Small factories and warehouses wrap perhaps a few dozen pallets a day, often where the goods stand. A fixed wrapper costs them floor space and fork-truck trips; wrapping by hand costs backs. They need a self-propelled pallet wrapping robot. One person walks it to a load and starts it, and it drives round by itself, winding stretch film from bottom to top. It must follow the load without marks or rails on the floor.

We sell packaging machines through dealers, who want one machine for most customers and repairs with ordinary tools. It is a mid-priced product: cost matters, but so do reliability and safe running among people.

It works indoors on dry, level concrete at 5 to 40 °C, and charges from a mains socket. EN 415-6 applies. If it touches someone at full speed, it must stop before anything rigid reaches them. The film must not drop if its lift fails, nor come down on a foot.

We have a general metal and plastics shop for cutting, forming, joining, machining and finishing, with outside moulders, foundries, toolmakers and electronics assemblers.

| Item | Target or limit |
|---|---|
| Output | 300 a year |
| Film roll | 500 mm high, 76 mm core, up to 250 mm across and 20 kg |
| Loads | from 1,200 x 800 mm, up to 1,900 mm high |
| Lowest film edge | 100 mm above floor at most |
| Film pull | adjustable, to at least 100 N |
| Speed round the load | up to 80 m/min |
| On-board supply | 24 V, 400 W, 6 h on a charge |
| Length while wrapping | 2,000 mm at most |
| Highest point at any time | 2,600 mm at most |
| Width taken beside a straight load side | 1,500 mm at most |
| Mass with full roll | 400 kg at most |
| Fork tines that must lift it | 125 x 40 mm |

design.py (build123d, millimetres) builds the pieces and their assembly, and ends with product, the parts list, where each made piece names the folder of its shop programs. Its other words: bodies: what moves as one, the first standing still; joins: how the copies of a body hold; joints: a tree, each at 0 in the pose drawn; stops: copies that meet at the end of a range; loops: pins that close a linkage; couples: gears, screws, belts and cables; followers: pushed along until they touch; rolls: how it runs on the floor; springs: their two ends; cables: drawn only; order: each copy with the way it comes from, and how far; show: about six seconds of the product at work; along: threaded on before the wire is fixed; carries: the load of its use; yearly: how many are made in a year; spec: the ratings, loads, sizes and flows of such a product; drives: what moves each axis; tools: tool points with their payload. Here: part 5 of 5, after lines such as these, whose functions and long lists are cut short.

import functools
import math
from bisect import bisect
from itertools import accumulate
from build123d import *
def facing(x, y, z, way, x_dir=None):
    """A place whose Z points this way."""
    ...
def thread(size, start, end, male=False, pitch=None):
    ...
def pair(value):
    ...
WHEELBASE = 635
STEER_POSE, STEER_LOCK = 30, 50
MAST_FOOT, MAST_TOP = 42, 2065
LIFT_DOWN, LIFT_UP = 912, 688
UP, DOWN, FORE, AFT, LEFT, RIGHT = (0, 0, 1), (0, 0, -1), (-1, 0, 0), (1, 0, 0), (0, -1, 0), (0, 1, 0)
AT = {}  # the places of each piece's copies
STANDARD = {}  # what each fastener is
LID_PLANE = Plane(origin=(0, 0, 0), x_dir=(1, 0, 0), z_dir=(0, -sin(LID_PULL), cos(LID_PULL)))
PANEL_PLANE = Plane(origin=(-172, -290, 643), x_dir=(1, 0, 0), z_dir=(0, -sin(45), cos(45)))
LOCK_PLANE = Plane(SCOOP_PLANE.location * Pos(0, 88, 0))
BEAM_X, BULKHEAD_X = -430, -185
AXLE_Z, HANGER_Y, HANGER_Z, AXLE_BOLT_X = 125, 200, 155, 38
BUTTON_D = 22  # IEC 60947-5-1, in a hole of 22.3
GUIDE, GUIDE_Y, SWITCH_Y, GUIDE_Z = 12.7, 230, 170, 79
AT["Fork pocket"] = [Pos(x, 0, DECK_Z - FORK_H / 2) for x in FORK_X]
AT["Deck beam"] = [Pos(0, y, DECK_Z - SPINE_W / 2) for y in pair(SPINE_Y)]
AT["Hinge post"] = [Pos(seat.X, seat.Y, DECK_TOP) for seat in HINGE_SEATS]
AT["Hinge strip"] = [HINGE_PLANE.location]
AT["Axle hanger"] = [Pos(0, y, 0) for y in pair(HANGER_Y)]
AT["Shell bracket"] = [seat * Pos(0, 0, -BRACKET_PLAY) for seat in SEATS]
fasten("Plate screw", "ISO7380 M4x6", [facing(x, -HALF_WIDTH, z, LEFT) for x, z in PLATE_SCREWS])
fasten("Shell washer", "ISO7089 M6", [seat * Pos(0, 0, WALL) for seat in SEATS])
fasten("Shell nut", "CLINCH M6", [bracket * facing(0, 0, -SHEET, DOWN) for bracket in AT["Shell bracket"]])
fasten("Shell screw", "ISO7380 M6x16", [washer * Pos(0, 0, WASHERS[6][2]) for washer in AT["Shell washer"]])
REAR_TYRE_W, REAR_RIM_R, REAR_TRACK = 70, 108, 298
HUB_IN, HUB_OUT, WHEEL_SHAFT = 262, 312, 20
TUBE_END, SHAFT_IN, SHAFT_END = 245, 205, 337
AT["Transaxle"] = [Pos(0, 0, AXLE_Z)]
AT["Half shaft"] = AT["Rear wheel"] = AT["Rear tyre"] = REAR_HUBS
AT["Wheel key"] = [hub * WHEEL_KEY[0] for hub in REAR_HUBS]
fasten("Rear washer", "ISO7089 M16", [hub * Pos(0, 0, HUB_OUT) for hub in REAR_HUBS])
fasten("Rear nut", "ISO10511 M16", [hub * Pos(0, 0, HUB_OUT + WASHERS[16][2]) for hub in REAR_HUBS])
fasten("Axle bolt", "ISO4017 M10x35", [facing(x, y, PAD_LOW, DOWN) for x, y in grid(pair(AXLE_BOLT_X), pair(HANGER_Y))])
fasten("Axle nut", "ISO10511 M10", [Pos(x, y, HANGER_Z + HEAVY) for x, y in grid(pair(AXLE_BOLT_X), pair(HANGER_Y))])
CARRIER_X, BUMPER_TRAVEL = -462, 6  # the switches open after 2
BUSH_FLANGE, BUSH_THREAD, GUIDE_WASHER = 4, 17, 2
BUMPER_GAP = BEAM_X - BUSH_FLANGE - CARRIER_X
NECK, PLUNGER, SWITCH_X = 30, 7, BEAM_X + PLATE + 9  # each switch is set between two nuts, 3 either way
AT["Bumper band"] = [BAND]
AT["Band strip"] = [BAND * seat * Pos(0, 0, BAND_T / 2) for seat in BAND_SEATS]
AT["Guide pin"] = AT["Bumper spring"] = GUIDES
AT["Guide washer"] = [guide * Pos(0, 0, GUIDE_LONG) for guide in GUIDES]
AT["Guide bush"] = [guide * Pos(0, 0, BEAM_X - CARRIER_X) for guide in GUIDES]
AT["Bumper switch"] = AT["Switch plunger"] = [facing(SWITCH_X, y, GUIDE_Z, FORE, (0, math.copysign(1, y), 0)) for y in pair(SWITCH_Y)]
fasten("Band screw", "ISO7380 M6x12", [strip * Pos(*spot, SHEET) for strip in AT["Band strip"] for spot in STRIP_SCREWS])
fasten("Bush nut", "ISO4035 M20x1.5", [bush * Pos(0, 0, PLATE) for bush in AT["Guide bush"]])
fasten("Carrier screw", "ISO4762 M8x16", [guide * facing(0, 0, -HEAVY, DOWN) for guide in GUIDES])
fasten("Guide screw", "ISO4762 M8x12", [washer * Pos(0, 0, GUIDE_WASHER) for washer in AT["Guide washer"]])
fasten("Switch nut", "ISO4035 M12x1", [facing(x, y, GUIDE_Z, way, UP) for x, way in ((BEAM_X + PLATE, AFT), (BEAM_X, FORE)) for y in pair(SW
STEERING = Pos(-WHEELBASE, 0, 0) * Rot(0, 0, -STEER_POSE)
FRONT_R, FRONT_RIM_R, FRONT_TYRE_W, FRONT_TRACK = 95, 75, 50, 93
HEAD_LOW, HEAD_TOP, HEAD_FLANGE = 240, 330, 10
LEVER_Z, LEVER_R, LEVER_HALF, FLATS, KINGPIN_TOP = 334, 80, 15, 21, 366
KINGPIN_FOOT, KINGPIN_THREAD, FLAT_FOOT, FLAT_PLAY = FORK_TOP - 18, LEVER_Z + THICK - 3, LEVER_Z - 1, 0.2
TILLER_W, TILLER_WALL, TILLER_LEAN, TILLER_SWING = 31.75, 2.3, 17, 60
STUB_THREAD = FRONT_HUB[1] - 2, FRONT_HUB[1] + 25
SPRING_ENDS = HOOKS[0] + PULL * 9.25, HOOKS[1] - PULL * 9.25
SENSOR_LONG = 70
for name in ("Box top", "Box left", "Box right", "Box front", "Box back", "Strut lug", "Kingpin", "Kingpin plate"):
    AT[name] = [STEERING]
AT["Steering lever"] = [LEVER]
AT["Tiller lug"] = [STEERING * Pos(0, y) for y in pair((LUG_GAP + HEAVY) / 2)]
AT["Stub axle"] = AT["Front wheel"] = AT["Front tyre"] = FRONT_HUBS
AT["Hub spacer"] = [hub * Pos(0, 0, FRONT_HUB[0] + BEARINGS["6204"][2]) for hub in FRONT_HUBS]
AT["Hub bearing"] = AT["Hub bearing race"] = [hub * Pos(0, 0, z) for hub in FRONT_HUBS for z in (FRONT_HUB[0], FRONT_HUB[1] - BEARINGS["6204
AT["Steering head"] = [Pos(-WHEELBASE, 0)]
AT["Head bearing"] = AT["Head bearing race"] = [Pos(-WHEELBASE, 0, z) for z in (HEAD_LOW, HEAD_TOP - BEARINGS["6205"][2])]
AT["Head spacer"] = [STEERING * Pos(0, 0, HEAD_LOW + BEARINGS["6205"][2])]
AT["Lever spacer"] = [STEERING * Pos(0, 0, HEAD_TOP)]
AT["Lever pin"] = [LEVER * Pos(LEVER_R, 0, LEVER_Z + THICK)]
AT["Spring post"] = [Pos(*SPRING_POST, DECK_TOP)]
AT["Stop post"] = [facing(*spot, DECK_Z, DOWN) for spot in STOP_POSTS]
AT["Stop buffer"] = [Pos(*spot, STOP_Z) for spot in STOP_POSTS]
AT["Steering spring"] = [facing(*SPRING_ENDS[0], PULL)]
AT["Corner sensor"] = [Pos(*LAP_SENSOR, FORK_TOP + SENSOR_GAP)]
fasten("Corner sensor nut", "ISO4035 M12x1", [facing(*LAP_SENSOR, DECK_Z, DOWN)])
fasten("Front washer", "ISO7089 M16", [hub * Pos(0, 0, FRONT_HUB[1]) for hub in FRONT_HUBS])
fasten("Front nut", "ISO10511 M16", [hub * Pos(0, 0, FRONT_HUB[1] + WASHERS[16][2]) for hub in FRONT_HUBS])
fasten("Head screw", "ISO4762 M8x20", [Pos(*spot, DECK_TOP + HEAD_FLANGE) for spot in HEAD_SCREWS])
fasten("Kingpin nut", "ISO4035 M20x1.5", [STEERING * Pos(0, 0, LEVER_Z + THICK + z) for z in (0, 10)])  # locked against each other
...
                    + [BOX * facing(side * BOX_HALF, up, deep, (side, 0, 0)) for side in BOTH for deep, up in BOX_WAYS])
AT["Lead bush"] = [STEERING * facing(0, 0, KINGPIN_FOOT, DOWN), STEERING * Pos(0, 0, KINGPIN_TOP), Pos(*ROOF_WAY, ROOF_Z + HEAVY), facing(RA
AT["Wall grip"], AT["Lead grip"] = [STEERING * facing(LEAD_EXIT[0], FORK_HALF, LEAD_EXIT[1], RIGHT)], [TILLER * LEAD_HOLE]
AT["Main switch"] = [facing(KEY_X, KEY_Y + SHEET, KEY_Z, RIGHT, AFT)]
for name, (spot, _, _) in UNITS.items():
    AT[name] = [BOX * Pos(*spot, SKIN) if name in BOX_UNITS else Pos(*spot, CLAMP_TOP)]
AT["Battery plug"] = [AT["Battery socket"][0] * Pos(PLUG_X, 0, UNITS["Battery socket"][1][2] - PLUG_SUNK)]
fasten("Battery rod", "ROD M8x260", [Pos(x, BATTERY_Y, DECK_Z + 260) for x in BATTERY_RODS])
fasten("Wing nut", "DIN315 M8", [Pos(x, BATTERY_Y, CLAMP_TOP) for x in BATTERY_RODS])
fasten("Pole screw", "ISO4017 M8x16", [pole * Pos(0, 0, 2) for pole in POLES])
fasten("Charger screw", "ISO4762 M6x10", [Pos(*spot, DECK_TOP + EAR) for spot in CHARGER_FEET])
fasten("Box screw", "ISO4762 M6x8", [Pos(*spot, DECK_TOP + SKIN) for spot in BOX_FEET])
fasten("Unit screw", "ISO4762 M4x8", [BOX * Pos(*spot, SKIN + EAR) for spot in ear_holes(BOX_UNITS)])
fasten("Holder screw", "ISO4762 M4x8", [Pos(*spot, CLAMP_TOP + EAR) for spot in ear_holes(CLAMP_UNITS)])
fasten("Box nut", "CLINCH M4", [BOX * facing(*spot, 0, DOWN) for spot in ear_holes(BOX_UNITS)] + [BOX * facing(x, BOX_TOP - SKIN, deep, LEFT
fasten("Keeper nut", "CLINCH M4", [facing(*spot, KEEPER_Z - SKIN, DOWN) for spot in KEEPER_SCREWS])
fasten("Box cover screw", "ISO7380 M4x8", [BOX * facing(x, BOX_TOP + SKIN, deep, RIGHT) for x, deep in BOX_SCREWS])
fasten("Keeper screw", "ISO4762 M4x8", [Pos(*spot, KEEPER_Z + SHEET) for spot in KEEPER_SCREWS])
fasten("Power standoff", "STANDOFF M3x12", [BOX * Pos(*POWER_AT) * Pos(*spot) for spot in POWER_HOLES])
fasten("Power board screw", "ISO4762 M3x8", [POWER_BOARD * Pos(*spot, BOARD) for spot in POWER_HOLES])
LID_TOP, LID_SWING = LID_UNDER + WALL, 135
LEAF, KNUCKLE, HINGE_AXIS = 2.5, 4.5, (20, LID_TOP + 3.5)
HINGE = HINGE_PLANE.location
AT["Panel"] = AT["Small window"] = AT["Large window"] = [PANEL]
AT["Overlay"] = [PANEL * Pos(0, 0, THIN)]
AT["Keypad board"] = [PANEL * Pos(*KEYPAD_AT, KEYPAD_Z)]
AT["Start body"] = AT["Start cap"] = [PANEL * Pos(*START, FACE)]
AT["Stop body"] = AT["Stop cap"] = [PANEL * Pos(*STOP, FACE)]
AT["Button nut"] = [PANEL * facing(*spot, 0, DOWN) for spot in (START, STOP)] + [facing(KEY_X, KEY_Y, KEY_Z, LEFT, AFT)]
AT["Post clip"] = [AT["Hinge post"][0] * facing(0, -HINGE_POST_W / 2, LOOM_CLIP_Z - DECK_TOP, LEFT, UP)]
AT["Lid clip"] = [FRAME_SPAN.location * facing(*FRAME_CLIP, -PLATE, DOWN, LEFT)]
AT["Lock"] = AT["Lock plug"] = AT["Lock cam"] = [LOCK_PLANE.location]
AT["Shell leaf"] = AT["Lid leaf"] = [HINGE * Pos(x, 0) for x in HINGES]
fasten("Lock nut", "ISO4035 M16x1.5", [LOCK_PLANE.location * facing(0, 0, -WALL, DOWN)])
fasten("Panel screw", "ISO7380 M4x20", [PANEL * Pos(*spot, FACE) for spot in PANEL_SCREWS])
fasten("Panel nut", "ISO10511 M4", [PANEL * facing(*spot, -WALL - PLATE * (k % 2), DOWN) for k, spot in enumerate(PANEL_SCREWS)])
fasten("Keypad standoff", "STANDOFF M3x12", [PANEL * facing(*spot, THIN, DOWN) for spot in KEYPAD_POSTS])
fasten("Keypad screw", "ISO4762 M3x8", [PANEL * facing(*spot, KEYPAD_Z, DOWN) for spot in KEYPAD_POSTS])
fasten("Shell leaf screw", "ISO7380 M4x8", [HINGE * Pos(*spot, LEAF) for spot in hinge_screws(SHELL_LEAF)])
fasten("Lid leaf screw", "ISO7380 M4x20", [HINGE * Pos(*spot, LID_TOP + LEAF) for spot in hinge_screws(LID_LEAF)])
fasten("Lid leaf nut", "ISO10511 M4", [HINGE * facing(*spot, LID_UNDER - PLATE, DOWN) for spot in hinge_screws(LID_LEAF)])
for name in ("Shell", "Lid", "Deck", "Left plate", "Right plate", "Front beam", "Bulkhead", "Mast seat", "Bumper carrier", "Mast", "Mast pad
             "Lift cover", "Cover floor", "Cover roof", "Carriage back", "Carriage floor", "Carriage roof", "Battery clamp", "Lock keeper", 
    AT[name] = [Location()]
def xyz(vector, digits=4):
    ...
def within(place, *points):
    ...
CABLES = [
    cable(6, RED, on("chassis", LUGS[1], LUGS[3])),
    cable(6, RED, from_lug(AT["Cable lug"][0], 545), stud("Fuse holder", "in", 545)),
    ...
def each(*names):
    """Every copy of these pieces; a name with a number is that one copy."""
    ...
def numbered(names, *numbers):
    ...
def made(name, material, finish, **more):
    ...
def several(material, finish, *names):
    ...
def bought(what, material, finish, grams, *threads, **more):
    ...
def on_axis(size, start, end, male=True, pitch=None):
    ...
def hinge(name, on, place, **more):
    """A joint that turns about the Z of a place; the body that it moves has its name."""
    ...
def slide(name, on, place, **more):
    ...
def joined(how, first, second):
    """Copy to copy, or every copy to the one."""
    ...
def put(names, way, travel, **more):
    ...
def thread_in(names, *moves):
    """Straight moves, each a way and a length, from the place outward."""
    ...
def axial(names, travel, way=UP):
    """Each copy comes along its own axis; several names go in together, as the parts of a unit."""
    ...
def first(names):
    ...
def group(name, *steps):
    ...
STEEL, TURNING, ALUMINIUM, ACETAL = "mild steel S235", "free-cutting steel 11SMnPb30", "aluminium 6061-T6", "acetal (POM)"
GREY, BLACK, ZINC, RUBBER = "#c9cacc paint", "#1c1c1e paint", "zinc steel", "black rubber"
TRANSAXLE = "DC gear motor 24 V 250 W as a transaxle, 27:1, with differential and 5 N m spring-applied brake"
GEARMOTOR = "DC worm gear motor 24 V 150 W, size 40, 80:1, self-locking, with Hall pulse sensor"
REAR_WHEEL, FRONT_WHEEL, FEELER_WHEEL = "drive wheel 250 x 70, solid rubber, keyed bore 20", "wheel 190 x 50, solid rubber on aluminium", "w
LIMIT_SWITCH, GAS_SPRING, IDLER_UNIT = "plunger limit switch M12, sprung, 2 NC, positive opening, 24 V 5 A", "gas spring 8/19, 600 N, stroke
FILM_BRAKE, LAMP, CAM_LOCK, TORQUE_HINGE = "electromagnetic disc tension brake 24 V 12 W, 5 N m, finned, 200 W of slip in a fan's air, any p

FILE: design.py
START_BUTTON, STOP_BUTTON, SENSOR = "push button 22 mm, 2 NO, 24 V", "emergency stop button 22 mm, 2 NC, 24 V 5 A", "inductive sensor M12, 24 V, 4 mm, PNP, NC, 200 mA"
CONNECTOR, DISCONNECT = "industrial plug and socket, 6 poles, 24 V, latched", "battery disconnect plug and socket, 2 poles, 50 A"
TRIP_SWITCH = "miniature plunger switch M12, sprung, 3 N, 1 NC, positive opening, 24 V 1 A"
UPRIGHT_SWITCH = "plunger switch M12 with a knob, sprung, 5 N, 2 NO, 24 V 3 A"
SENSOR_THREAD = on_axis(12, 0, SENSOR_LONG - 6, pitch=1)
BUTTON_THREAD = on_axis(BUTTON_D, -14, 0, pitch=1)

PIECES = {
    **made("Shell", "ABS", "#008c50 plastic"),
    **made("Lid", "ABS", "silver paint"),
    **several(STEEL, GREY, "Deck", "Fork pocket", "Deck beam", "Left plate", "Right plate", "Front beam", "Bulkhead", "Axle hanger", "Mast seat", "Shell bracket", "Battery tray", "Spring post", "Stop post",
              "Hinge post", "Hinge strip", "Switch bracket", "Guard hatch", "Catch ladder",
              "Box top", "Box left", "Box right", "Box front", "Box back", "Stop bar", "Tiller lug", "Strut lug", "Kingpin plate", "Tail pin", "Rest pad", "Grip box", "Grip front", "Grip end", "Grip loop",
              "Mast", "Rail", "Mast pad", "Jack lug", "Cable saddle", "Lamp duct", "Mast cap", "Cap plate", "Cap lug", "Mast foot", "Chain guard", "Guard post", "Control box", "Box cover"),
    **several("structural steel S355", GREY, "Tiller", "Arm bracket", "Feeler arm"),
    **several(STEEL, "#b4b6ba paint", "Lift cover", "Cover floor", "Cover roof"),
    **several(STEEL, BLACK, "Bumper carrier", "Carriage back", "Carriage floor", "Carriage roof", "Hood"),
    **several(STEEL, ZINC, "Steering lever", "Lever pin", "Trolley", "Trolley gusset", "Chain clamp", "Clamp spacer", "Battery clamp", "Brake journal", "Spindle cap", "Lock keeper", "Catch lug"),
    **several(STEEL, "blackened steel", "Drum", "Drum end"),
    **made("Catch pawl", "structural steel S355", ZINC),
    **made("Trip plate", "aluminium 5052-H32", BLACK),
    **made("Lid frame", "aluminium 5052-H32", "aluminium"),
    **several(TURNING, ZINC, "Hub spacer", "Head spacer", "Lever spacer", "Feeler spacer", "Pivot pin", "Lug pin", "Idler spacer", "Hood pillar", "Roller stub", "Trip pin"),
    **several(TURNING, "blackened steel", "Steering head", "Post collar", "Arm plug", "Bearing puck"),
    **several(ALUMINIUM, "aluminium", "Idler tube", "Idler end", "Spool tube"),
    **several(ACETAL, "black plastic", "Lower adapter", "Upper adapter"),
    **several("acrylic", "#5a0808 plastic", "Small window", "Large window"),
    **several("FR4", "green", "Power board", "Keypad board"),
    **several("spring steel", ZINC, "Bumper spring", "Steering spring", "Catch spring"),
    **made("Band strip", STEEL, "#f0f0f0 paint"),
    **made("Bumper band", "spring steel", "#3a3b3e paint"),
    **made("Guide bush", "phosphor bronze", "bronze", threads=[on_axis(20, BUSH_THREAD, 2.5, pitch=1.5)]),
    **made("Pivot bush", "phosphor bronze", "bronze"),
    **made("Stub axle", "structural steel S355", GREY, threads=[on_axis(16, STUB_THREAD[1], STUB_THREAD[0] + 3)]),
    **made("Kingpin", "structural steel S355", GREY, threads=[on_axis(20, KINGPIN_TOP, KINGPIN_THREAD + 2.5, pitch=1.5)]),
    **made("Roller pin", "steel C45", ZINC, threads=[on_axis(12, -ROLLER_THREAD, -3)]),
    **made("Feeler post", "hardened shaft steel", "blackened steel"),
    **several("steel C45", ZINC, "Spindle", "Guide pin", "Catch pin"),
    **made("Guide roller", "PA6", "white plastic"),
    **made("Side pad", ACETAL, "white plastic"),
    **made("Stop buffer", "TPU", RUBBER),
    **made("Drum sleeve", "TPU", "#c8bc3c plastic"),
    **made("Drag washer", "cork", "#9a7248 plastic"),
    **made("Panel", STEEL, "#55576a paint"),
    **made("Overlay", "PET", "#6a6c80 plastic", flexible=True),
    "Transaxle": bought(TRANSAXLE, "aluminium A380", "#55585c paint", 16000),
    "Half shaft": bought(TRANSAXLE, "steel C45", "steel", 400, on_axis(16, HUB_OUT - 2, SHAFT_END)),
    "Rear wheel": bought(REAR_WHEEL, "cast iron", "#dcdcde paint", 4600),
    "Rear tyre": bought(REAR_WHEEL, "rubber", RUBBER, 1000),
    "Front wheel": bought(FRONT_WHEEL, "aluminium A380", "aluminium", 800),
    "Front tyre": bought(FRONT_WHEEL, "rubber", RUBBER, 600),
    "Feeler wheel": bought(FEELER_WHEEL, "PP", "black plastic", 250),
    "Feeler tyre": bought(FEELER_WHEEL, "rubber", RUBBER, 1400),
    "Wheel key": bought("parallel key DIN 6885 A 6x6x36", "steel C45", "steel", 10),
    "Sprocket key": bought("parallel key DIN 6885 A 6x6x20", "steel C45", "steel", 5),
    "Brake key": bought("parallel key DIN 6885 A 5x5x25", "steel C45", "steel", 5),
    **{name + part: {"bought": f"BEARING {size}"} for name, size in (("Hub bearing", 6204), ("Head bearing", 6205), ("Roller bearing", 6202), ("Film bearing", 6202), ("Feeler bearing", 6005)) for part in ("", " race")},
    "Bumper switch": bought(LIMIT_SWITCH, "PA6", "black plastic", 50, on_axis(12, 0, NECK, pitch=1)),
    "Switch plunger": bought(LIMIT_SWITCH, "stainless steel 304", "steel", 10),
    "Trip switch": bought(TRIP_SWITCH, "brass C360", "chrome", 22, on_axis(12, 0, BARREL_THREAD, pitch=1)),
    "Trip plunger": bought(TRIP_SWITCH, "stainless steel 304", "steel", 4),
    "Upright switch": bought(UPRIGHT_SWITCH, "brass C360", "chrome", 22, on_axis(12, 0, BARREL_THREAD, pitch=1)),
    "Upright plunger": bought(UPRIGHT_SWITCH, ACETAL, "black plastic", 6),
    "Arm cap": bought("push-on end cap for square tube 35", "rubber", RUBBER, 8),
    "Corner sensor": bought(SENSOR, "brass C360", "chrome", 30, SENSOR_THREAD),
    "Lift sensor": bought(SENSOR, "brass C360", "chrome", 30, SENSOR_THREAD),
    "Photocell": bought("diffuse photoelectric sensor M18, 24 V, 1500 mm", "brass C360", "chrome", 60, on_axis(18, 0, SENSOR_LONG - 6, pitch=1)),
    "Photocell nut": bought("sensor nut M18x1", "brass C360", "chrome", 8, on_axis(18, 0, 4, False, 1)),
    "Guide washer": bought("washer ISO 7093, size 8", STEEL, ZINC, 6),
    "Rocker": bought("rocker switch 30 x 22, 2 poles, (on)-off-(on), 24 V 6 A", "PA6", "black plastic", 20),
    "Gas spring": bought(GAS_SPRING, STEEL, BLACK, 130),
    "Gas spring rod": bought(GAS_SPRING, "steel C45", "blackened steel", 65),
    "Lift buffer": bought("rubber buffer 25 x 30, M6 stud", "rubber", RUBBER, 25, on_axis(6, 0, -6)),
    "Tip glide": bought("machine glide 30 x 18, M6 stud", "PA6", "black plastic", 16, on_axis(6, 0, -6)),
    "Slack bracket": bought("end bracket with cable clamp, of an energy chain 10 x 10, R35, 1050 long", "PA6", "black plastic", 14, *(thread(4, (x, 0, 0), (x, 0, 12)) for x in SLACK_SCREWS)),
    "Shaft washer": bought("washer ISO 7094, size 6", STEEL, ZINC, 5),
    "Lifting eye": bought("eye bolt DIN 580 M12", STEEL, ZINC, 170, on_axis(12, 0, -20.5)),
    "Lamp base": bought(LAMP, "PA6", "black plastic", 50, on_axis(20, 0, -15, pitch=1.5)),
    "Lamp lens": bought(LAMP, "PC", "#c01018 plastic", 30),
    "Lamp nut": bought("gland lock nut M20x1.5", "brass C360", "chrome", 15, on_axis(20, 0, LAMP_NUT_H, False, 1.5)),
    "Lift gearmotor": bought(GEARMOTOR, "aluminium A380", "#55585c paint", 5200, *(thread(6, (*spot, 0), (*spot, -12)) for spot in GEAR_SCREWS)),
    "Lift shaft": bought(GEARMOTOR, "steel C45", "steel", 350, on_axis(6, SHAFT_NOSE, SHAFT_NOSE - 16, False)),
    "Drive sprocket": bought("sprocket 08B-1 z16, bore 18 with keyway", "steel C45", "steel", 380, thread(6, (0, GEAR_SHAFT / 2, SPROCKET_HUB + 6), (0, SPROCKET_R - CHAIN_PLATE, SPROCKET_HUB + 6))),
    "Idler sprocket": bought(IDLER_UNIT, "steel C45", "steel", 200),
    "Idler hub": bought(IDLER_UNIT, "bearing steel 100Cr6", "steel", 45),
    "Chain": bought(f"roller chain ISO 606 08B-1, {2 * CHAIN_RUN + TEETH} links", "steel C45", "blackened steel", 2700),
    "Film brake": bought(FILM_BRAKE, STEEL, "aluminium", 2600),
    "Brake rotor": bought(FILM_BRAKE, STEEL, "steel", 220),
    "Brake bobbin": bought("rubber bobbin 15 x 15, two M5 studs", "rubber", RUBBER, 8, on_axis(5, 0, -6), on_axis(5, BOBBIN, BOBBIN + 12)),
    "Brake fan": bought("fan 120 x 25, 24 V 4 W", "PBT-GF30", "black plastic", 150),
    "Film roll": bought("stretch film roll 500 mm, core 76 mm", "LDPE", "#e6e6e8 plastic", 16000, prop=True),
    "Carriage socket": bought(CONNECTOR, "zinc", BLACK, 50),
    "Carriage plug": bought(CONNECTOR, "zinc", BLACK, 110),
    "Conduit gland": bought("elbow gland M20 for conduit 12", "PA6", "black plastic", 15, on_axis(20, 0, -16, pitch=1.5)),
    "Battery": bought("AGM lead battery 12 V 110 Ah", "PP", "#3c3e42 plastic", 33000, *(thread(8, (0, y, BATTERY_H + POLE_H), (0, y, BATTERY_H - 12)) for y in pair(POLE_Y))),
    "Cable lug": bought("cable lug 10 mm2, M8", "copper", "copper", 10),
    "Pole cover": bought("battery terminal cover", "rubber", RUBBER, 8),
    "Charger": bought("battery charger 100-240 V to 24 V 15 A, fused, with mains inlet and drive interlock", ALUMINIUM, "aluminium", 1900),
    "Traction controller": bought("DC motor controller 24 V 45 A, four quadrants, with brake output and quick stop on its enable", ALUMINIUM, "black plastic", 450),
    "Contactor": bought("contactor 24 V coil, 80 A", "PA6", "#8a8c90 plastic", 250),
    "Fuse holder": bought("covered fuse holder with strip fuse 50 A", "PA6", "black plastic", 60),
    "Lift fuse": bought("covered fuse holder with blade fuse 15 A", "PA6", "black plastic", 25),
    "Branch fuses": bought("covered fuse block with blade fuses 20 A and 3 A", "PA6", "black plastic", 45),
    "Battery socket": bought(DISCONNECT, "PC", "#c0281e plastic", 50),
    "Battery plug": bought(DISCONNECT, "PC", "#c0281e plastic", 45),
    "Main switch": bought("key switch 22 mm, off and on, 24 V 6 A", "PA6", "black plastic", 40, BUTTON_THREAD),
    "Cable bush": bought("snap-in cable bush 34", "PA6", "black plastic", 5),
    "Lead bush": bought("snap-in cable bush 12.5", "PA6", "black plastic", 1),
    **{name: bought(f"snap-in strain relief 12.5, for cable 4 and a wall to {wall}", "PA6", "black plastic", 1.5) for name, wall in (("Lead grip", 2.4), ("Wall grip", 4.8))},
    **{name: bought(f"snap-in cable clip, for cable 6 and a wall to {wall}", "PA6", "black plastic", 1) for name, wall in (("Post clip", 1.6), ("Lid clip", 4.8))},
    "Start body": bought(START_BUTTON, "PA6", "black plastic", 20, BUTTON_THREAD),
    "Start cap": bought(START_BUTTON, "PC", "#10a070 plastic", 2),
    "Stop body": bought(STOP_BUTTON, "PA6", "#e8b820 plastic", 30, BUTTON_THREAD),
    "Stop cap": bought(STOP_BUTTON, "PC", "#e82a1e plastic", 10),
    "Button nut": bought("ring nut M22x1", "PA6", "black plastic", 2, on_axis(BUTTON_D, 0, 6, False, 1)),
    "Lock": bought(CAM_LOCK, "zinc", "chrome", 35, on_axis(16, 0, 1 - CAM_DEEP, pitch=1.5)),
    "Lock plug": bought(CAM_LOCK, "zinc", "blackened steel", 20),
    "Lock cam": bought(CAM_LOCK, STEEL, ZINC, 14),
    "Shell leaf": bought(TORQUE_HINGE, "stainless steel 304", "steel", 45),
    "Lid leaf": bought(TORQUE_HINGE, "stainless steel 304", "steel", 45),
    **{name: {"bought": code, "finish": ZINC} for name, code in STANDARD.items()},
}

SIDES = {"left": 1, "right": 2}
BODIES = {
    "chassis": ["Deck-1"],
    **{f"{side} wheel": numbered(("Half shaft", "Rear wheel", "Rear tyre", "Wheel key", "Rear washer", "Rear nut"), k) for side, k in SIDES.items()},
    "bumper": each("Bumper carrier", "Bumper band", "Band strip", "Band screw", "Guide pin", "Carrier screw", "Guide washer", "Guide screw"),
    **{f"{side} plunger": [f"Switch plunger-{k}"] for side, k in SIDES.items()},
    "steering": each("Box top", "Box left", "Box right", "Box front", "Box back", "Stop bar", "Tiller lug", "Strut lug", "Stub axle", "Hub bearing", "Hub spacer", "Front washer", "Front nut", "Kingpin", "Kingpin plate", "Head bearing", "Head spacer", "Lever spacer", "Steering lever",
                     "Lever pin", "Kingpin nut", "Pivot pin", "Pivot clip", "Lug pin", "Strut clip-2", "Rest bolt", "Rest nut", "Lead bush-1", "Lead bush-2", "Wall grip", "Arm bracket", "Arm bolt", "Arm dowel", "Feeler arm", "Arm plug", "Post screw",
                     "Arm cap", "Feeler post", "Post collar", "Collar screw", "Feeler bearing", "Feeler spacer", "Upright switch", "Upright nut"),
    "upright plunger": ["Upright plunger-1"],
    **{f"front {side} wheel": numbered(("Front wheel", "Front tyre"), k) + numbered(["Hub bearing race"], 2 * k - 1, 2 * k) for side, k in SIDES.items()},
    "feeler wheel": each("Feeler wheel", "Feeler tyre", "Feeler bearing race"),
    "tiller": each("Tiller", "Rest pad", "Grip box", "Grip front", "Grip end", "Grip loop", "Rocker", "Pivot bush", "Tail pin", "Strut clip-1", "Lead grip"),
    "gas spring": ["Gas spring-1"],
    "gas spring rod": ["Gas spring rod-1"],
    "lift": each("Trolley", "Trolley gusset", "Chain clamp", "Clamp spacer", "Anchor screw", "Roller pin", "Roller nut", "Roller bearing", "Side pad", "Carriage nut", "Carriage back", "Carriage floor", "Carriage roof", "Carriage bolt", "Roof screw", "Hood",
                 "Hood pillar", "Hood screw", "Pillar screw", "Roller stub", "Stub screw", *numbered(["Film bearing"], 1, 2, 3, 4, 5), "Film bearing race-6", "Bearing puck", "Puck screw", "Film brake",
                 "Brake bobbin", "Brake nut", "Brake fan", "Fan screw", "Fan nut", "Trip switch", "Trip nut", "Catch lug", "Catch pin", "Catch clip", "Catch screw", "Slack bracket-2", "Slack screw-3", "Slack screw-4",
                 "Spindle", "Spindle screw", "Spindle cap", "Drag washer", "Carriage socket", "Carriage plug", "Plug screw", "Conduit gland", "Gland nut", "Photocell", "Photocell nut", "Lead bush-3"),
    "catch": ["Catch pawl-1"],
    "trip plate": each("Trip plate", "Trip pin", "Trip screw"),
    **{f"trip plunger {k}": [f"Trip plunger-{k}"] for k in (1, 2)},
    **{f"guide roller {k}": numbered(("Guide roller", "Roller bearing race"), k) for k in range(1, 5)},
    "drive sprocket": each("Lift shaft", "Sprocket key", "Drive sprocket", "Sprocket screw", "Shaft washer", "Shaft screw"),
    "idler sprocket": ["Idler sprocket-1"],
    "brake roller": each("Drum", "Drum sleeve", "Drum end", "Brake journal", "Brake key", "Brake rotor", "Film bearing race-1", "Film bearing-6"),
    **{f"idler roller {k}": [f"Idler tube-{k}", *numbered(["Idler end"], k, k + 2), *numbered(["Film bearing race"], k + 1, k + 3)] for k in (1, 2)},
    "spool": each("Lower adapter", "Spool tube", "Upper adapter", "Spool screw", "Film roll"),
    "lid": each("Lid", "Lid frame", "Lid clip", "Lid leaf", "Lid leaf screw", "Lid leaf nut", "Panel", "Panel screw", "Panel nut", "Overlay", "Small window", "Large window", "Keypad board", "Keypad standoff", "Keypad screw",
                "Start body", "Start cap", "Stop body", "Stop cap", "Button nut-1", "Button nut-2", "Lock", "Lock nut"),
    "lock": each("Lock plug", "Lock cam"),
}

# Welds are MIG fillets, TIG on the thin sheet of the lift cover; the battery tray is stitched to the deck.
# Screws without a locking nut go in with medium threadlocker. Glued joints are epoxy, but for the overlay's adhesive sheet.
JOINS = [
    *joined("weld", "Fork pocket, Deck beam, Left plate, Axle hanger, Mast seat, Shell bracket, Battery tray, Spring post, Stop post, Hinge post, Switch bracket", "Deck"),
    *joined("weld", "Hinge post", "Hinge strip"),
    *joined("weld", "Left plate, Right plate, Bulkhead, Deck beam", "Fork pocket-2"),
    *joined("weld", "Left plate", "Fork pocket-1"),
    *joined("weld", "Front beam, Bulkhead", "Left plate"),
    *joined("weld", "Front beam, Bulkhead", "Right plate"),
    *joined("weld", "Box left, Box right, Box front, Box back, Kingpin, Kingpin plate", "Box top"),
    *joined("weld", "Box front, Box back, Stop bar, Stub axle-1", "Box left"),
    *joined("weld", "Box front, Box back, Stop bar, Stub axle-2", "Box right"),
    *joined("weld", "Kingpin plate", "Kingpin"),
    *joined("weld", "Tiller lug", "Box front"),
    *joined("weld", "Strut lug", "Box back"),
    *joined("weld", "Lever pin", "Steering lever"),
    *joined("weld", "Grip front, Grip loop, Rest pad, Tail pin", "Tiller"),
    *joined("weld", "Grip front, Grip end, Grip loop", "Grip box"),
    *joined("weld", "Feeler arm", "Arm bracket"),
    *joined("weld", "Rail, Catch ladder, Mast pad, Jack lug, Cable saddle, Lamp duct, Guard post, Cap lug-1, Cap lug-2", "Mast"),
    *joined("weld", "Cap lug-3, Cap lug-4", "Rail"),
    *joined("weld", "Cap plate", "Mast cap"),
    *joined("weld", "Cover floor, Cover roof", "Lift cover"),
    *joined("weld", "Carriage floor", "Carriage back"),
    *joined("weld", "Catch lug, Trolley gusset", "Trolley"),
    *joined("press", "Brake journal", "Drum end-2"),
    *joined("press", "Arm dowel", "Box back"),
    *joined("press", "Stop buffer", "Stop post"),
    *joined("press", "Pivot bush", "Tiller"),
    *joined("press", "Hub bearing race-1, Hub bearing race-2", "Front wheel-1"),
    *joined("press", "Hub bearing race-3, Hub bearing race-4", "Front wheel-2"),
    *joined("press", "Head bearing race", "Steering head"),
    *joined("press", "Feeler bearing race", "Feeler wheel"),
    *joined("press", "Roller bearing race", "Guide roller"),
    *joined("press", "Roller bearing", "Roller pin"),
    *joined("press", "Side pad", "Roller pin"),
    *joined("press", ", ".join(numbered(["Film bearing race"], 1, 2, 3, 4, 5)), "Drum end-1, Idler end"),  # of each film bearing only the ring that turns is pressed
    *joined("press", "Film bearing-6", "Brake journal"),
    *joined("press", "Drum sleeve", "Drum"),
    *joined("press", "Arm cap", "Feeler arm"),
    *joined("press", "Shell nut", "Shell bracket"),
    *joined("press", "Foot nut, Cover nut", "Mast"),
    *joined("press", "Carriage nut", "Trolley"),
    *joined("press", "Box nut", "Control box"),
    *joined("press", "Keeper nut", "Box cover"),
    *joined("press", "Pole cover", "Battery-1, Battery-1, Battery-2, Battery-2"),
    *joined("press", "Power standoff", "Control box"),
    *joined("press", "Keypad standoff", "Panel"),
    *joined("press", "Cable bush", "Deck, Deck, Mast seat, Mast, Control box, Control box, Control box, Control box"),
    *joined("press", "Lead bush", "Kingpin, Kingpin, Carriage roof, Chain guard"),
    *joined("glue", "Idler end", "Idler tube, Idler tube"),
    *joined("glue", "Drum end", "Drum"),
    *joined("glue", "Small window, Large window, Overlay", "Panel"),
    *joined("glue", "Small window, Large window", "Overlay"),
    *joined("glue", "Drag washer", "Carriage floor"),
    *joined("snap", "Rocker, Wall grip, Lead grip, Post clip, Lid clip", "Grip end, Box right, Tiller, Hinge post-1, Lid frame"),
    *joined("rests", "Film roll", "Lower adapter"),
]

JOINTS = [
    *(hinge(f"{side} wheel", "chassis", facing(0, y, AXLE_Z, LEFT)) for side, y in zip(SIDES, pair(REAR_TRACK))),
    hinge("steering", "chassis", facing(-WHEELBASE, 0, HEAD_LOW, DOWN), range=[-STEER_LOCK - STEER_POSE, STEER_LOCK - STEER_POSE], holds_by="load"),
    *(hinge(f"front {side} wheel", "steering", STEERING * facing(0, y, FRONT_R, LEFT)) for side, y in zip(SIDES, pair(FRONT_TRACK))),
    hinge("feeler wheel", "steering", AT["Feeler wheel"][0]),
    hinge("tiller", "steering", PIVOT * Rot(180, 0, 0), range=[0, TILLER_SWING], holds_by="hand"),
    slide("upright plunger", "steering", AT["Upright plunger"][0], range=[-UPRIGHT_TRAVEL, 0]),
    hinge("gas spring", "steering", STRUT * facing(0, 0, 0, AFT), range=[-1, 3]),
    slide("gas spring rod", "gas spring", STRUT * facing(0, 0, BARREL[1], DOWN), range=[0, 40]),
    slide("bumper", "chassis", facing(BEAM_X, 0, GUIDE_Z, AFT), range=[0, BUMPER_TRAVEL]),  # hit from the side it rocks, and only the near end goes back
    *(slide(f"{side} plunger", "chassis", facing(BEAM_X, y, GUIDE_Z, AFT), range=[0, BUMPER_TRAVEL]) for side, y in zip(SIDES, pair(SWITCH_Y))),
    slide("lift", "chassis", Pos(sum(ROLLER_X) / 2, 0, ANCHOR_Z), range=[-LIFT_DOWN, LIFT_UP]),
    hinge("catch", "lift", CATCH, range=[0, CATCH_SWING]),
    slide("trip plate", "lift", AT["Trip pin"][0], range=[0, TRIP_TRAVEL], holds_by="load"),  # pushed at an edge it tilts, and only the near side rises
    *(slide(f"trip plunger {k + 1}", "lift", place, range=[0, TRIP_TRAVEL]) for k, place in enumerate(AT["Trip plunger"])),
    *(hinge(f"guide roller {k + 1}", "lift", place) for k, place in enumerate(AT["Guide roller"])),
    hinge("drive sprocket", "chassis", AT["Drive sprocket"][0]),
    hinge("idler sprocket", "chassis", IDLER),
    hinge("brake roller", "lift", STUB_SEATS[0]),
    *(hinge(f"idler roller {k}", "lift", STUB_SEATS[k]) for k in (1, 2)),
    hinge("spool", "lift", AT["Film roll"][0]),
    hinge("lid", "chassis", HINGE * facing(0, *HINGE_AXIS, FORE), range=[0, LID_SWING], holds_by=["Lid leaf-1", "Shell leaf-1"], after={"tiller": TILLER_SWING}),
    hinge("lock", "lid", LOCK_PLANE.location, range=[0, 90], holds_by=["Lock plug-1", "Lock-1"]),
]

ALONG_ARM = Plane(ARM).x_dir
STEER_AFT = Plane(STEERING).x_dir
PANEL_UP = PANEL_PLANE.z_dir
ORDER = [step for steps in (
    # the chassis is welded and coated
    first("Deck"), put("Fork pocket", DOWN, 100), put("Deck beam", DOWN, 100), put("Bulkhead", DOWN, 250), put("Left plate", LEFT, 50), put("Right plate", RIGHT, 50), put("Front beam", DOWN, 200), put("Axle hanger", DOWN, 250),
    put("Mast seat", UP, 50), put("Shell bracket", UP, 50), axial("Shell nut", 15), put("Battery tray", UP, 50), put("Spring post", UP, 50), put("Stop post", DOWN, 50),
    put("Hinge post", UP, 50), axial("Hinge strip", 30), put("Switch bracket", UP, 50), put("Stop buffer", DOWN, 50), axial("Plate screw", 20), axial("Post clip", 20), put("Cable bush-1, Cable bush-2", UP, 60), put("Corner sensor", UP, 90), axial("Corner sensor nut", 70),
    # the bumper's guides
    axial("Guide bush", 50, DOWN), axial("Bush nut", 50), *(group(f"{side} switch", first(f"Bumper switch-{k}, Switch plunger-{k}"), put(f"Switch nut-{k}", FORE, 60)) for side, k in SIDES.items()),
    *(thread_in(f"@{side} switch", (AFT, 85), (DOWN, 150)) for side in SIDES), axial("Switch nut-3", 50), axial("Switch nut-4", 50),
    group("carrier", first("Bumper carrier"), axial("Guide pin", 30), axial("Carrier screw", 30), axial("Bumper spring", 300)), put("@carrier", FORE, 300), axial("Guide washer", 20), axial("Guide screw", 20),
    # steering
    group("head", first("Steering head"), put("Head bearing-1, Head bearing race-1", DOWN, 30), put("Head spacer", UP, 90), put("Head bearing-2, Head bearing race-2", UP, 30)), put("@head", UP, 100), axial("Head screw", 80),
    *(group(f"front {side} wheel", first(f"Front wheel-{k}, Front tyre-{k}"), axial(f"Hub bearing-{2 * k - 1}, Hub bearing race-{2 * k - 1}", 30, DOWN), axial(f"Hub spacer-{k}", 60),
            axial(f"Hub bearing-{2 * k}, Hub bearing race-{2 * k}", 40)) for side, k in SIDES.items()),
    group("steering", first("Box top"), put("Kingpin plate", DOWN, 30), put("Box left", -ACROSS, 30), put("Box right", ACROSS, 30), put("Stop bar", DOWN, 80), put("Kingpin", UP, 30), axial("Stub axle", 30), put("Box front", -STEER_AFT, 30), put("Box back", STEER_AFT, 30), put("Tiller lug", -STEER_AFT, 30), put("Strut lug", DOWN, 90),
          group("rest", first("Rest bolt"), axial("Rest nut", 30, DOWN)), put("@rest", -STEER_AFT, 60),
          group("upright switch", first("Upright switch, Upright plunger"), put("Upright nut", STEER_AFT, 50)), put("@upright switch", -STEER_AFT, 60), axial("Lead bush-1", 140), axial("Wall grip", 30), axial("Arm dowel", 20),
          put("@front left wheel", -ACROSS, 80), put("@front right wheel", ACROSS, 80), axial("Front washer", 40), axial("Front nut", 40)),
    put("@steering", DOWN, 370), put("Lever spacer", UP, 50), group("lever", first("Steering lever"), put("Lever pin", UP, 20)), put("@lever", UP, 60), axial("Kingpin nut-1", 50), axial("Kingpin nut-2", 50), axial("Lead bush-2", 20),
    group("arm", first("Arm bracket"), put("Feeler arm", UP, 80), put("Arm plug", ALONG_ARM, 80)), thread_in("@arm", (STEER_AFT, 8), (ACROSS, 130), (RIGHT, 700)), axial("Arm bolt", 180), put("Steering spring", UP, 50),
    # traction
    put("Transaxle, Half shaft", DOWN, 250), axial("Axle bolt", 160), thread_in("Axle nut-1, Axle nut-3", (UP, 30), (LEFT, 200)), thread_in("Axle nut-2, Axle nut-4", (UP, 30), (RIGHT, 200)),
    put("Wheel key", UP, 15), axial("Rear wheel, Rear tyre", 100), axial("Rear washer", 50), axial("Rear nut", 50),
    # the mast is welded, and fitted out lying flat
    *(group(f"roller {k}", first(f"Guide roller-{k}"), axial(f"Roller bearing-{k}, Roller bearing race-{k}", 30, DOWN)) for k in range(1, 5)),
    group("trolley", first("Trolley"), put("Catch lug", RIGHT, 20), put("Trolley gusset", UP, 150), axial("Carriage nut", 20), axial("Roller pin", 30), axial("Roller nut", 25), *(put(f"@roller {k}", LEFT if k < 3 else RIGHT, 30) for k in range(1, 5)), axial("Side pad", 20),
          axial("Catch screw", 20), axial("Catch spring", 20), put("Catch pawl", RIGHT, 70), axial("Catch pin", 30, DOWN), put("Catch clip", UP, 30), axial("Slack bracket-2", 30), put("Slack screw-3, Slack screw-4", AFT, 20)),
    group("mast", first("Mast"), axial("Foot nut", 20), axial("Cover nut", 20), put("Rail", UP, MAST_TOP), put("Catch ladder", UP, MAST_TOP), put("Mast pad", DOWN, 600), put("Jack lug", FORE, 30), thread_in("Cable saddle", (RIGHT, 70), (AFT, 160)), thread_in("Lamp duct", (RIGHT, 40), (AFT, 160)),
          axial("Guard post", 150), put("Cap lug", UP, 50), put("@trolley", UP, MAST_TOP - TROLLEY_Z[0] + 20), put("Lamp base, Lamp lens", FORE, 30), axial("Lamp nut", 25), axial("Lift sensor", 40), axial("Lift sensor nut", 60),
          put("Lift gearmotor, Lift shaft", FORE, 60), axial("Gearbox screw", 200), put("Sprocket key", RIGHT, 15), axial("Drive sprocket", 200), axial("Sprocket screw", 40), axial("Shaft washer", 200), axial("Shaft screw", 200),
          axial("Idler spacer", 200), axial("Idler sprocket, Idler hub", 200), axial("Idler bolt", 200), axial("Idler washer", 40), axial("Idler nut", 40),
          [{"put": ["Chain-1"], "in_place": "threaded"}], axial("Jack screw", 60), put("Clamp spacer", AFT, 150), thread_in("Chain clamp-1", (LEFT, 7), (AFT, 150)), thread_in("Chain clamp-2", (RIGHT, 7), (AFT, 30), (LEFT, 30), (AFT, 120)),
          axial("Anchor screw", 150), group("guard", first("Chain guard"), axial("Slack bracket-1", 20), put("Slack screw-1, Slack screw-2", FORE, 20), axial("Lead bush-4", 20)),
          put("@guard", DOWN, MAST_TOP), put("Guard hatch", AFT, 100), axial("Guard screw", 40),
          group("foot", first("Mast foot"), put("Lift buffer-1, Lift buffer-2", UP, 20), axial("Tip glide", 20)), put("@foot", DOWN, 60), axial("Foot screw", 20), axial("Cable bush-4", 30),
          group("cap", first("Mast cap"), put("Cap plate", DOWN, 30), put("Lift buffer-3, Lift buffer-4", DOWN, 20), axial("Lifting eye", 30), axial("Eye nut", 30)), put("@cap", UP, 60), axial("Cap screw", 40)),
    put("@mast", AFT, 100), thread_in("Mast washer", (FORE, 60), (UP, 400)), thread_in("Mast bolt", (FORE, 60), (UP, 400)), axial("Cable bush-3", 60),
    # electrics
    group("control box", first("Control box"), put(", ".join(each("Box nut")[:-2]), RIGHT, 20), *(thread_in(nut_, (DOWN, 15), (way, 30), (LEFT, 120)) for nut_, way in zip(each("Box nut")[-2:], (AFT, FORE))),
          axial("Power standoff", 20, DOWN), axial("Cable bush-5", 30), axial("Cable bush-6", 30), axial("Cable bush-7", 30), axial("Cable bush-8", 30)),
    put("@control box", UP, 100), axial("Box screw", 300), put("Power board", LEFT, 110), axial("Power board screw", 110), put(", ".join(BOX_UNITS), LEFT, 110), axial("Unit screw", 110),
    axial("Main switch", 50), axial("Button nut-3", 50),
    put("Charger", UP, 100), axial("Charger screw", 100), put("Battery", UP, 300), axial("Battery rod", 50), put("Battery clamp", UP, 80), axial("Wing nut", 50), put("Cable lug", UP, 50), axial("Pole screw", 50), put("Pole cover", UP, 50),
    put(", ".join([*CLAMP_UNITS, "Battery plug"]), UP, 50), axial("Holder screw", 50),
    # shell and lid
    thread_in("Shell", (UP, 600), (FORE, 70), (UP, 120), (FORE, 300)), axial("Shell washer", 30), axial("Shell screw", 30),
    group("box cover", first("Box cover"), axial("Keeper nut", 20), put("Lock keeper", UP, 20), axial("Keeper screw", 20)), put("@box cover", UP, 560), axial("Box cover screw", 400),
    group("panel", first("Panel"), axial("Keypad standoff", 20, DOWN), put("Small window, Large window", PANEL_UP, 10), axial("Overlay", 10), put("Keypad board", -PANEL_UP, 20), axial("Keypad screw", 20),
          axial("Start body, Start cap", 50), axial("Stop body, Stop cap", 50), put("Button nut-1, Button nut-2", -PANEL_UP, 50)),
    group("lid", first("Lid"), group("frame", first("Lid frame"), axial("Lid clip", 20)), put("@frame", -LID_PLANE.z_dir, 300), put("@panel", PANEL_UP, 60), axial("Panel screw", 30), axial("Panel nut", 20), axial("Lock, Lock plug", 60), axial("Lock nut", 50), axial("Lock cam", 20, DOWN),
          axial("Shell leaf, Lid leaf", 30), axial("Lid leaf screw", 30), axial("Lid leaf nut", 300)),
    put("@lid", LID_PLANE.z_dir, 200), axial("Shell leaf screw", 30),
    # tiller, feeler and bumper band
    group("tiller", first("Tiller"), axial("Rest pad", 20), put("Tail pin", -Plane(PIVOT).y_dir, 20), put("Grip box", Plane(GRIP).x_dir, 80), put("Grip front", Plane(GRIP).y_dir, 60), put("Grip end", Plane(GRIP).x_dir, 20), axial("Grip loop", 30, AFT),
          axial("Pivot bush", 50), axial("Rocker", 40), axial("Lead grip", 20)),
    put("@tiller", -STEER_AFT, 150), axial("Pivot pin", 70, DOWN), axial("Pivot clip", 20, FORE),
    thread_in("Gas spring, Gas spring rod", (ACROSS, 16), (DOWN, 60)), axial("Lug pin", 30, DOWN), axial("Strut clip", 15, FORE),
    group("feeler", first("Feeler wheel, Feeler tyre"), put("Feeler bearing-1, Feeler bearing race-1", DOWN, 30), put("Feeler spacer", UP, 70), put("Feeler bearing-2, Feeler bearing race-2", UP, 30), put("Feeler post", UP, 160),
          put("Post collar-1", DOWN, 60), put("Post collar-2", UP, 240), axial("Collar screw", 30)),
    put("@feeler", DOWN, 220), axial("Post screw", 40), axial("Arm cap", 20, AFT),
    [{"put": ["Bumper band-1"], "from": list(DOWN), "travel": 130}], axial("Band strip", 8), axial("Band screw", 30),
    # lift cover and carriage
    group("lift cover", first("Lift cover"), put("Cover floor", DOWN, 150), put("Cover roof", UP, 30)), put("@lift cover", FORE, 120), axial("Cover screw", 120),
    group("brake roller", first("Drum"), put("Drum sleeve", UP, 650), axial("Drum end", 30, DOWN), put("Brake journal", UP, 30), axial("Film bearing-1, Film bearing race-1", 30, DOWN), axial("Film bearing-6, Film bearing race-6", 80)),
    *(group(f"idler roller {k}", first(f"Idler tube-{k}"), *(axial(names, 30, DOWN) for n in (k, k + 2) for names in (f"Idler end-{n}", f"Film bearing-{n + 1}, Film bearing race-{n + 1}"))) for k in (1, 2)),
    group("roof", first("Carriage roof"), put("Bearing puck", DOWN, 70), axial("Puck screw", 70), put("Roller stub-4, Roller stub-5", DOWN, 70), axial("Stub screw-4, Stub screw-5", 30),
          put("Hood pillar", UP, 20), axial("Pillar screw", 70), axial("Lead bush-3", 20), axial("Brake bobbin", 20)),
    group("hood", first("Hood"), axial("Brake fan", 100), axial("Fan screw", 40), axial("Fan nut", 100)),
    group("spool", first("Spool tube"), put("Lower adapter", DOWN, 30), put("Upper adapter", UP, 30), axial("Spool screw", 20)),
    group("carriage", first("Carriage back"), put("Carriage floor", DOWN, 20), axial("Carriage socket", 20), axial("Plug screw", 50), axial("Carriage plug", 20), axial("Conduit gland", 30), axial("Gland nut", 30), axial("Photocell", 80, DOWN), axial("Photocell nut", 45),
          axial("Trip switch, Trip plunger", 30), axial("Trip nut", 40), axial("Trip pin", 30), put("Roller stub-1, Roller stub-2, Roller stub-3", UP, 30), axial("Stub screw-1, Stub screw-2, Stub screw-3", 30),
          put("@brake roller", UP, 700), put("@idler roller 1", UP, 700), put("@idler roller 2", UP, 700), put("@roof", UP, 120), axial("Roof screw", 30),
          put("Brake key", AFT, 15), put("Film brake, Brake rotor", UP, 60), axial("Brake nut", 50),
          put("Spindle", UP, 20), axial("Spindle screw-1", 30), put("Drag washer", UP, 520), put("@spool", UP, 520), put("Spindle cap", UP, 20), axial("Spindle screw-2", 30), put("@hood", UP, 110), axial("Hood screw", 20),
          put("Trip plate", DOWN, 30), axial("Trip screw", 20)),
    put("@carriage", AFT, 50), axial("Carriage bolt", 60), put("Film roll", UP, 520),
) for step in steps]


def wrapping(distance):
    """The cart runs on, and as much film comes off the roll."""
    radii = {"front left wheel": FRONT_R, "front right wheel": FRONT_R, "feeler wheel": -FEELER_R, "spool": -ROLL_D / 2, "brake roller": SLEEVE_D / 2, "idler roller 1": -TUBE_D / 2, "idler roller 2": -TUBE_D / 2}
    return {"roll": distance, **{joint: round(math.degrees(distance / radius)) for joint, radius in radii.items()}}


CATCH_SPRING_ENDS = within(AT["Catch spring"][0], (0, 0, 0), (0, 0, CATCH_SPRING["fitted_length"]))
TURN_PER_MM, LIFT_FORCE = 360 / (TEETH * CHAIN_PITCH), 770
product = {
    "name": "Self-propelled pallet wrapping robot",
    "yearly": 300,
    "pieces": PIECES,
    "bodies": BODIES,
    "joins": JOINS,
    "joints": JOINTS,
    "stops": [
        {"joint": "steering", "at": STEER_LOCK - STEER_POSE, "between": ["Box right-1", "Stop buffer-2"]},
        {"joint": "steering", "at": -STEER_LOCK - STEER_POSE, "between": ["Box left-1", "Stop buffer-1"]},
        {"joint": "tiller", "at": 0, "between": ["Rest pad-1", "Rest bolt-1"]},
        {"joint": "tiller", "at": TILLER_SWING, "between": ["Rest pad-2", "Stop bar-1"]},
        {"joint": "lid", "at": LID_SWING, "between": ["Lid leaf-1", "Shell leaf-1"]},
        {"joint": "bumper", "at": 0, "between": ["Guide washer-1", "Bulkhead-1"]},
        {"joint": "bumper", "at": BUMPER_TRAVEL, "between": ["Bumper carrier-1", "Guide bush-1"]},
        {"joint": "trip plate", "at": 0, "between": ["Trip pin-1", "Carriage floor-1"]},
        {"joint": "trip plate", "at": TRIP_TRAVEL, "between": ["Trip plate-1", "Carriage floor-1"]},
        {"joint": "lift", "at": -LIFT_DOWN, "between": ["Trolley-1", "Lift buffer-1"]},
        {"joint": "lift", "at": LIFT_UP, "between": ["Trolley-1", "Lift buffer-3"]},
    ],
    "loops": [{"between": ["gas spring rod", "tiller"], "at": xyz(STRUT_ENDS[1]), "axis": xyz(ACROSS, 12)}],

    "couples": [
        {"follows": "drive sprocket", "drive": "lift", "ratio": TURN_PER_MM, "between": ["Drive sprocket-1", "Chain clamp-1"], "belt": "Chain-1"},
        {"follows": "idler sprocket", "drive": "drive sprocket", "between": ["Idler sprocket-1", "Drive sprocket-1"], "belt": "Chain-1"},
    ],
    "followers": [
        *({"joint": f"{side} plunger", "between": [f"Switch plunger-{k}", "Bumper carrier-1"], "toward": -1} for side, k in SIDES.items()),
        *({"joint": f"trip plunger {k}", "between": [f"Trip plunger-{k}", "Trip plate-1"], "toward": -1} for k in (1, 2)),
        {"joint": "upright plunger", "between": ["Upright plunger-1", "Tiller-1"], "toward": -1},
        {"joint": "catch", "between": ["Catch pawl-1", "Chain-1"], "toward": 1},
    ],
    "springs": [
        {"copy": "Steering spring-1", "from": ["steering", xyz(SPRING_ENDS[0])], "to": ["chassis", xyz(SPRING_ENDS[1])]},
        {"copy": "Catch spring-1", "from": ["lift", xyz(CATCH_SPRING_ENDS[0])], "to": ["catch", xyz(CATCH_SPRING_ENDS[1])]},
        *({"copy": f"Bumper spring-{k + 1}", "from": ["bumper", [CARRIER_X, y, GUIDE_Z]], "to": ["chassis", [CARRIER_X + BUMPER_GAP, y, GUIDE_Z]]} for k, y in enumerate(pair(GUIDE_Y))),
    ],
    "rolls": {"along": list(FORE), "wheels": [[f"{side} wheel", f"Rear tyre-{k}"] for side, k in SIDES.items()]},
    "drives": [
        # 0.87 N m at 2750 rpm, through 27:1 at 95%, shared by the differential
        *({"joint": f"{side} wheel", "with": f"{other} wheel", "by": ["Transaxle-1", f"Half shaft-{k}"], "rated": 11, "peak": 33, "speed": 612, "brake": True} for (side, k), other in zip(SIDES.items(), reversed(SIDES))),
        # 0.73 N m at 1960 rpm, through 80:1 at 45%; the peak is what the board's limit of 13 A gives. The worm locks itself, and the catch holds the carriage if the chain fails
        {"joint": "lift", "by": ["Lift gearmotor-1", "Lift shaft-1"], "rated": LIFT_FORCE, "peak": 1200, "speed": 83},
    ],
    "tools": [{"on": "Lower adapter-1", "at": [*SPINDLE_AT, ROLL_LOW + ROLL_H / 2], "payload_kg": 20}],
    "cables": CABLES,
    "order": ORDER,
    "show": [
        {"move": {"lift": -LIFT_DOWN, "steering": -STEER_POSE}, "seconds": 1.5},
        {"move": {**wrapping(1200), "lift": 0}, "seconds": 2, "steady": True},
        {"move": {**wrapping(2100), "lift": LIFT_UP, "steering": STEER_LOCK - STEER_POSE}, "seconds": 1.5, "steady": True},
        {"move": {"lift": 0, "steering": 0, "tiller": TILLER_SWING * 2 / 3}, "seconds": 1.2},
        {"move": {"tiller": 0}, "seconds": 0.6},
    ],
    "carries": [{"on": ["Lower adapter-1"], "newtons": 200}],
    "spec": {"size": [1850, None, None], "grams": 325000, "volts": 24, "watts": 400, "run_hours": 6, "work": [{"drive": "lift", "by": "motor", "out": "lift", "travel": LIFT_DOWN + LIFT_UP, "newtons": 200, "rated": LIFT_FORCE}]},
}
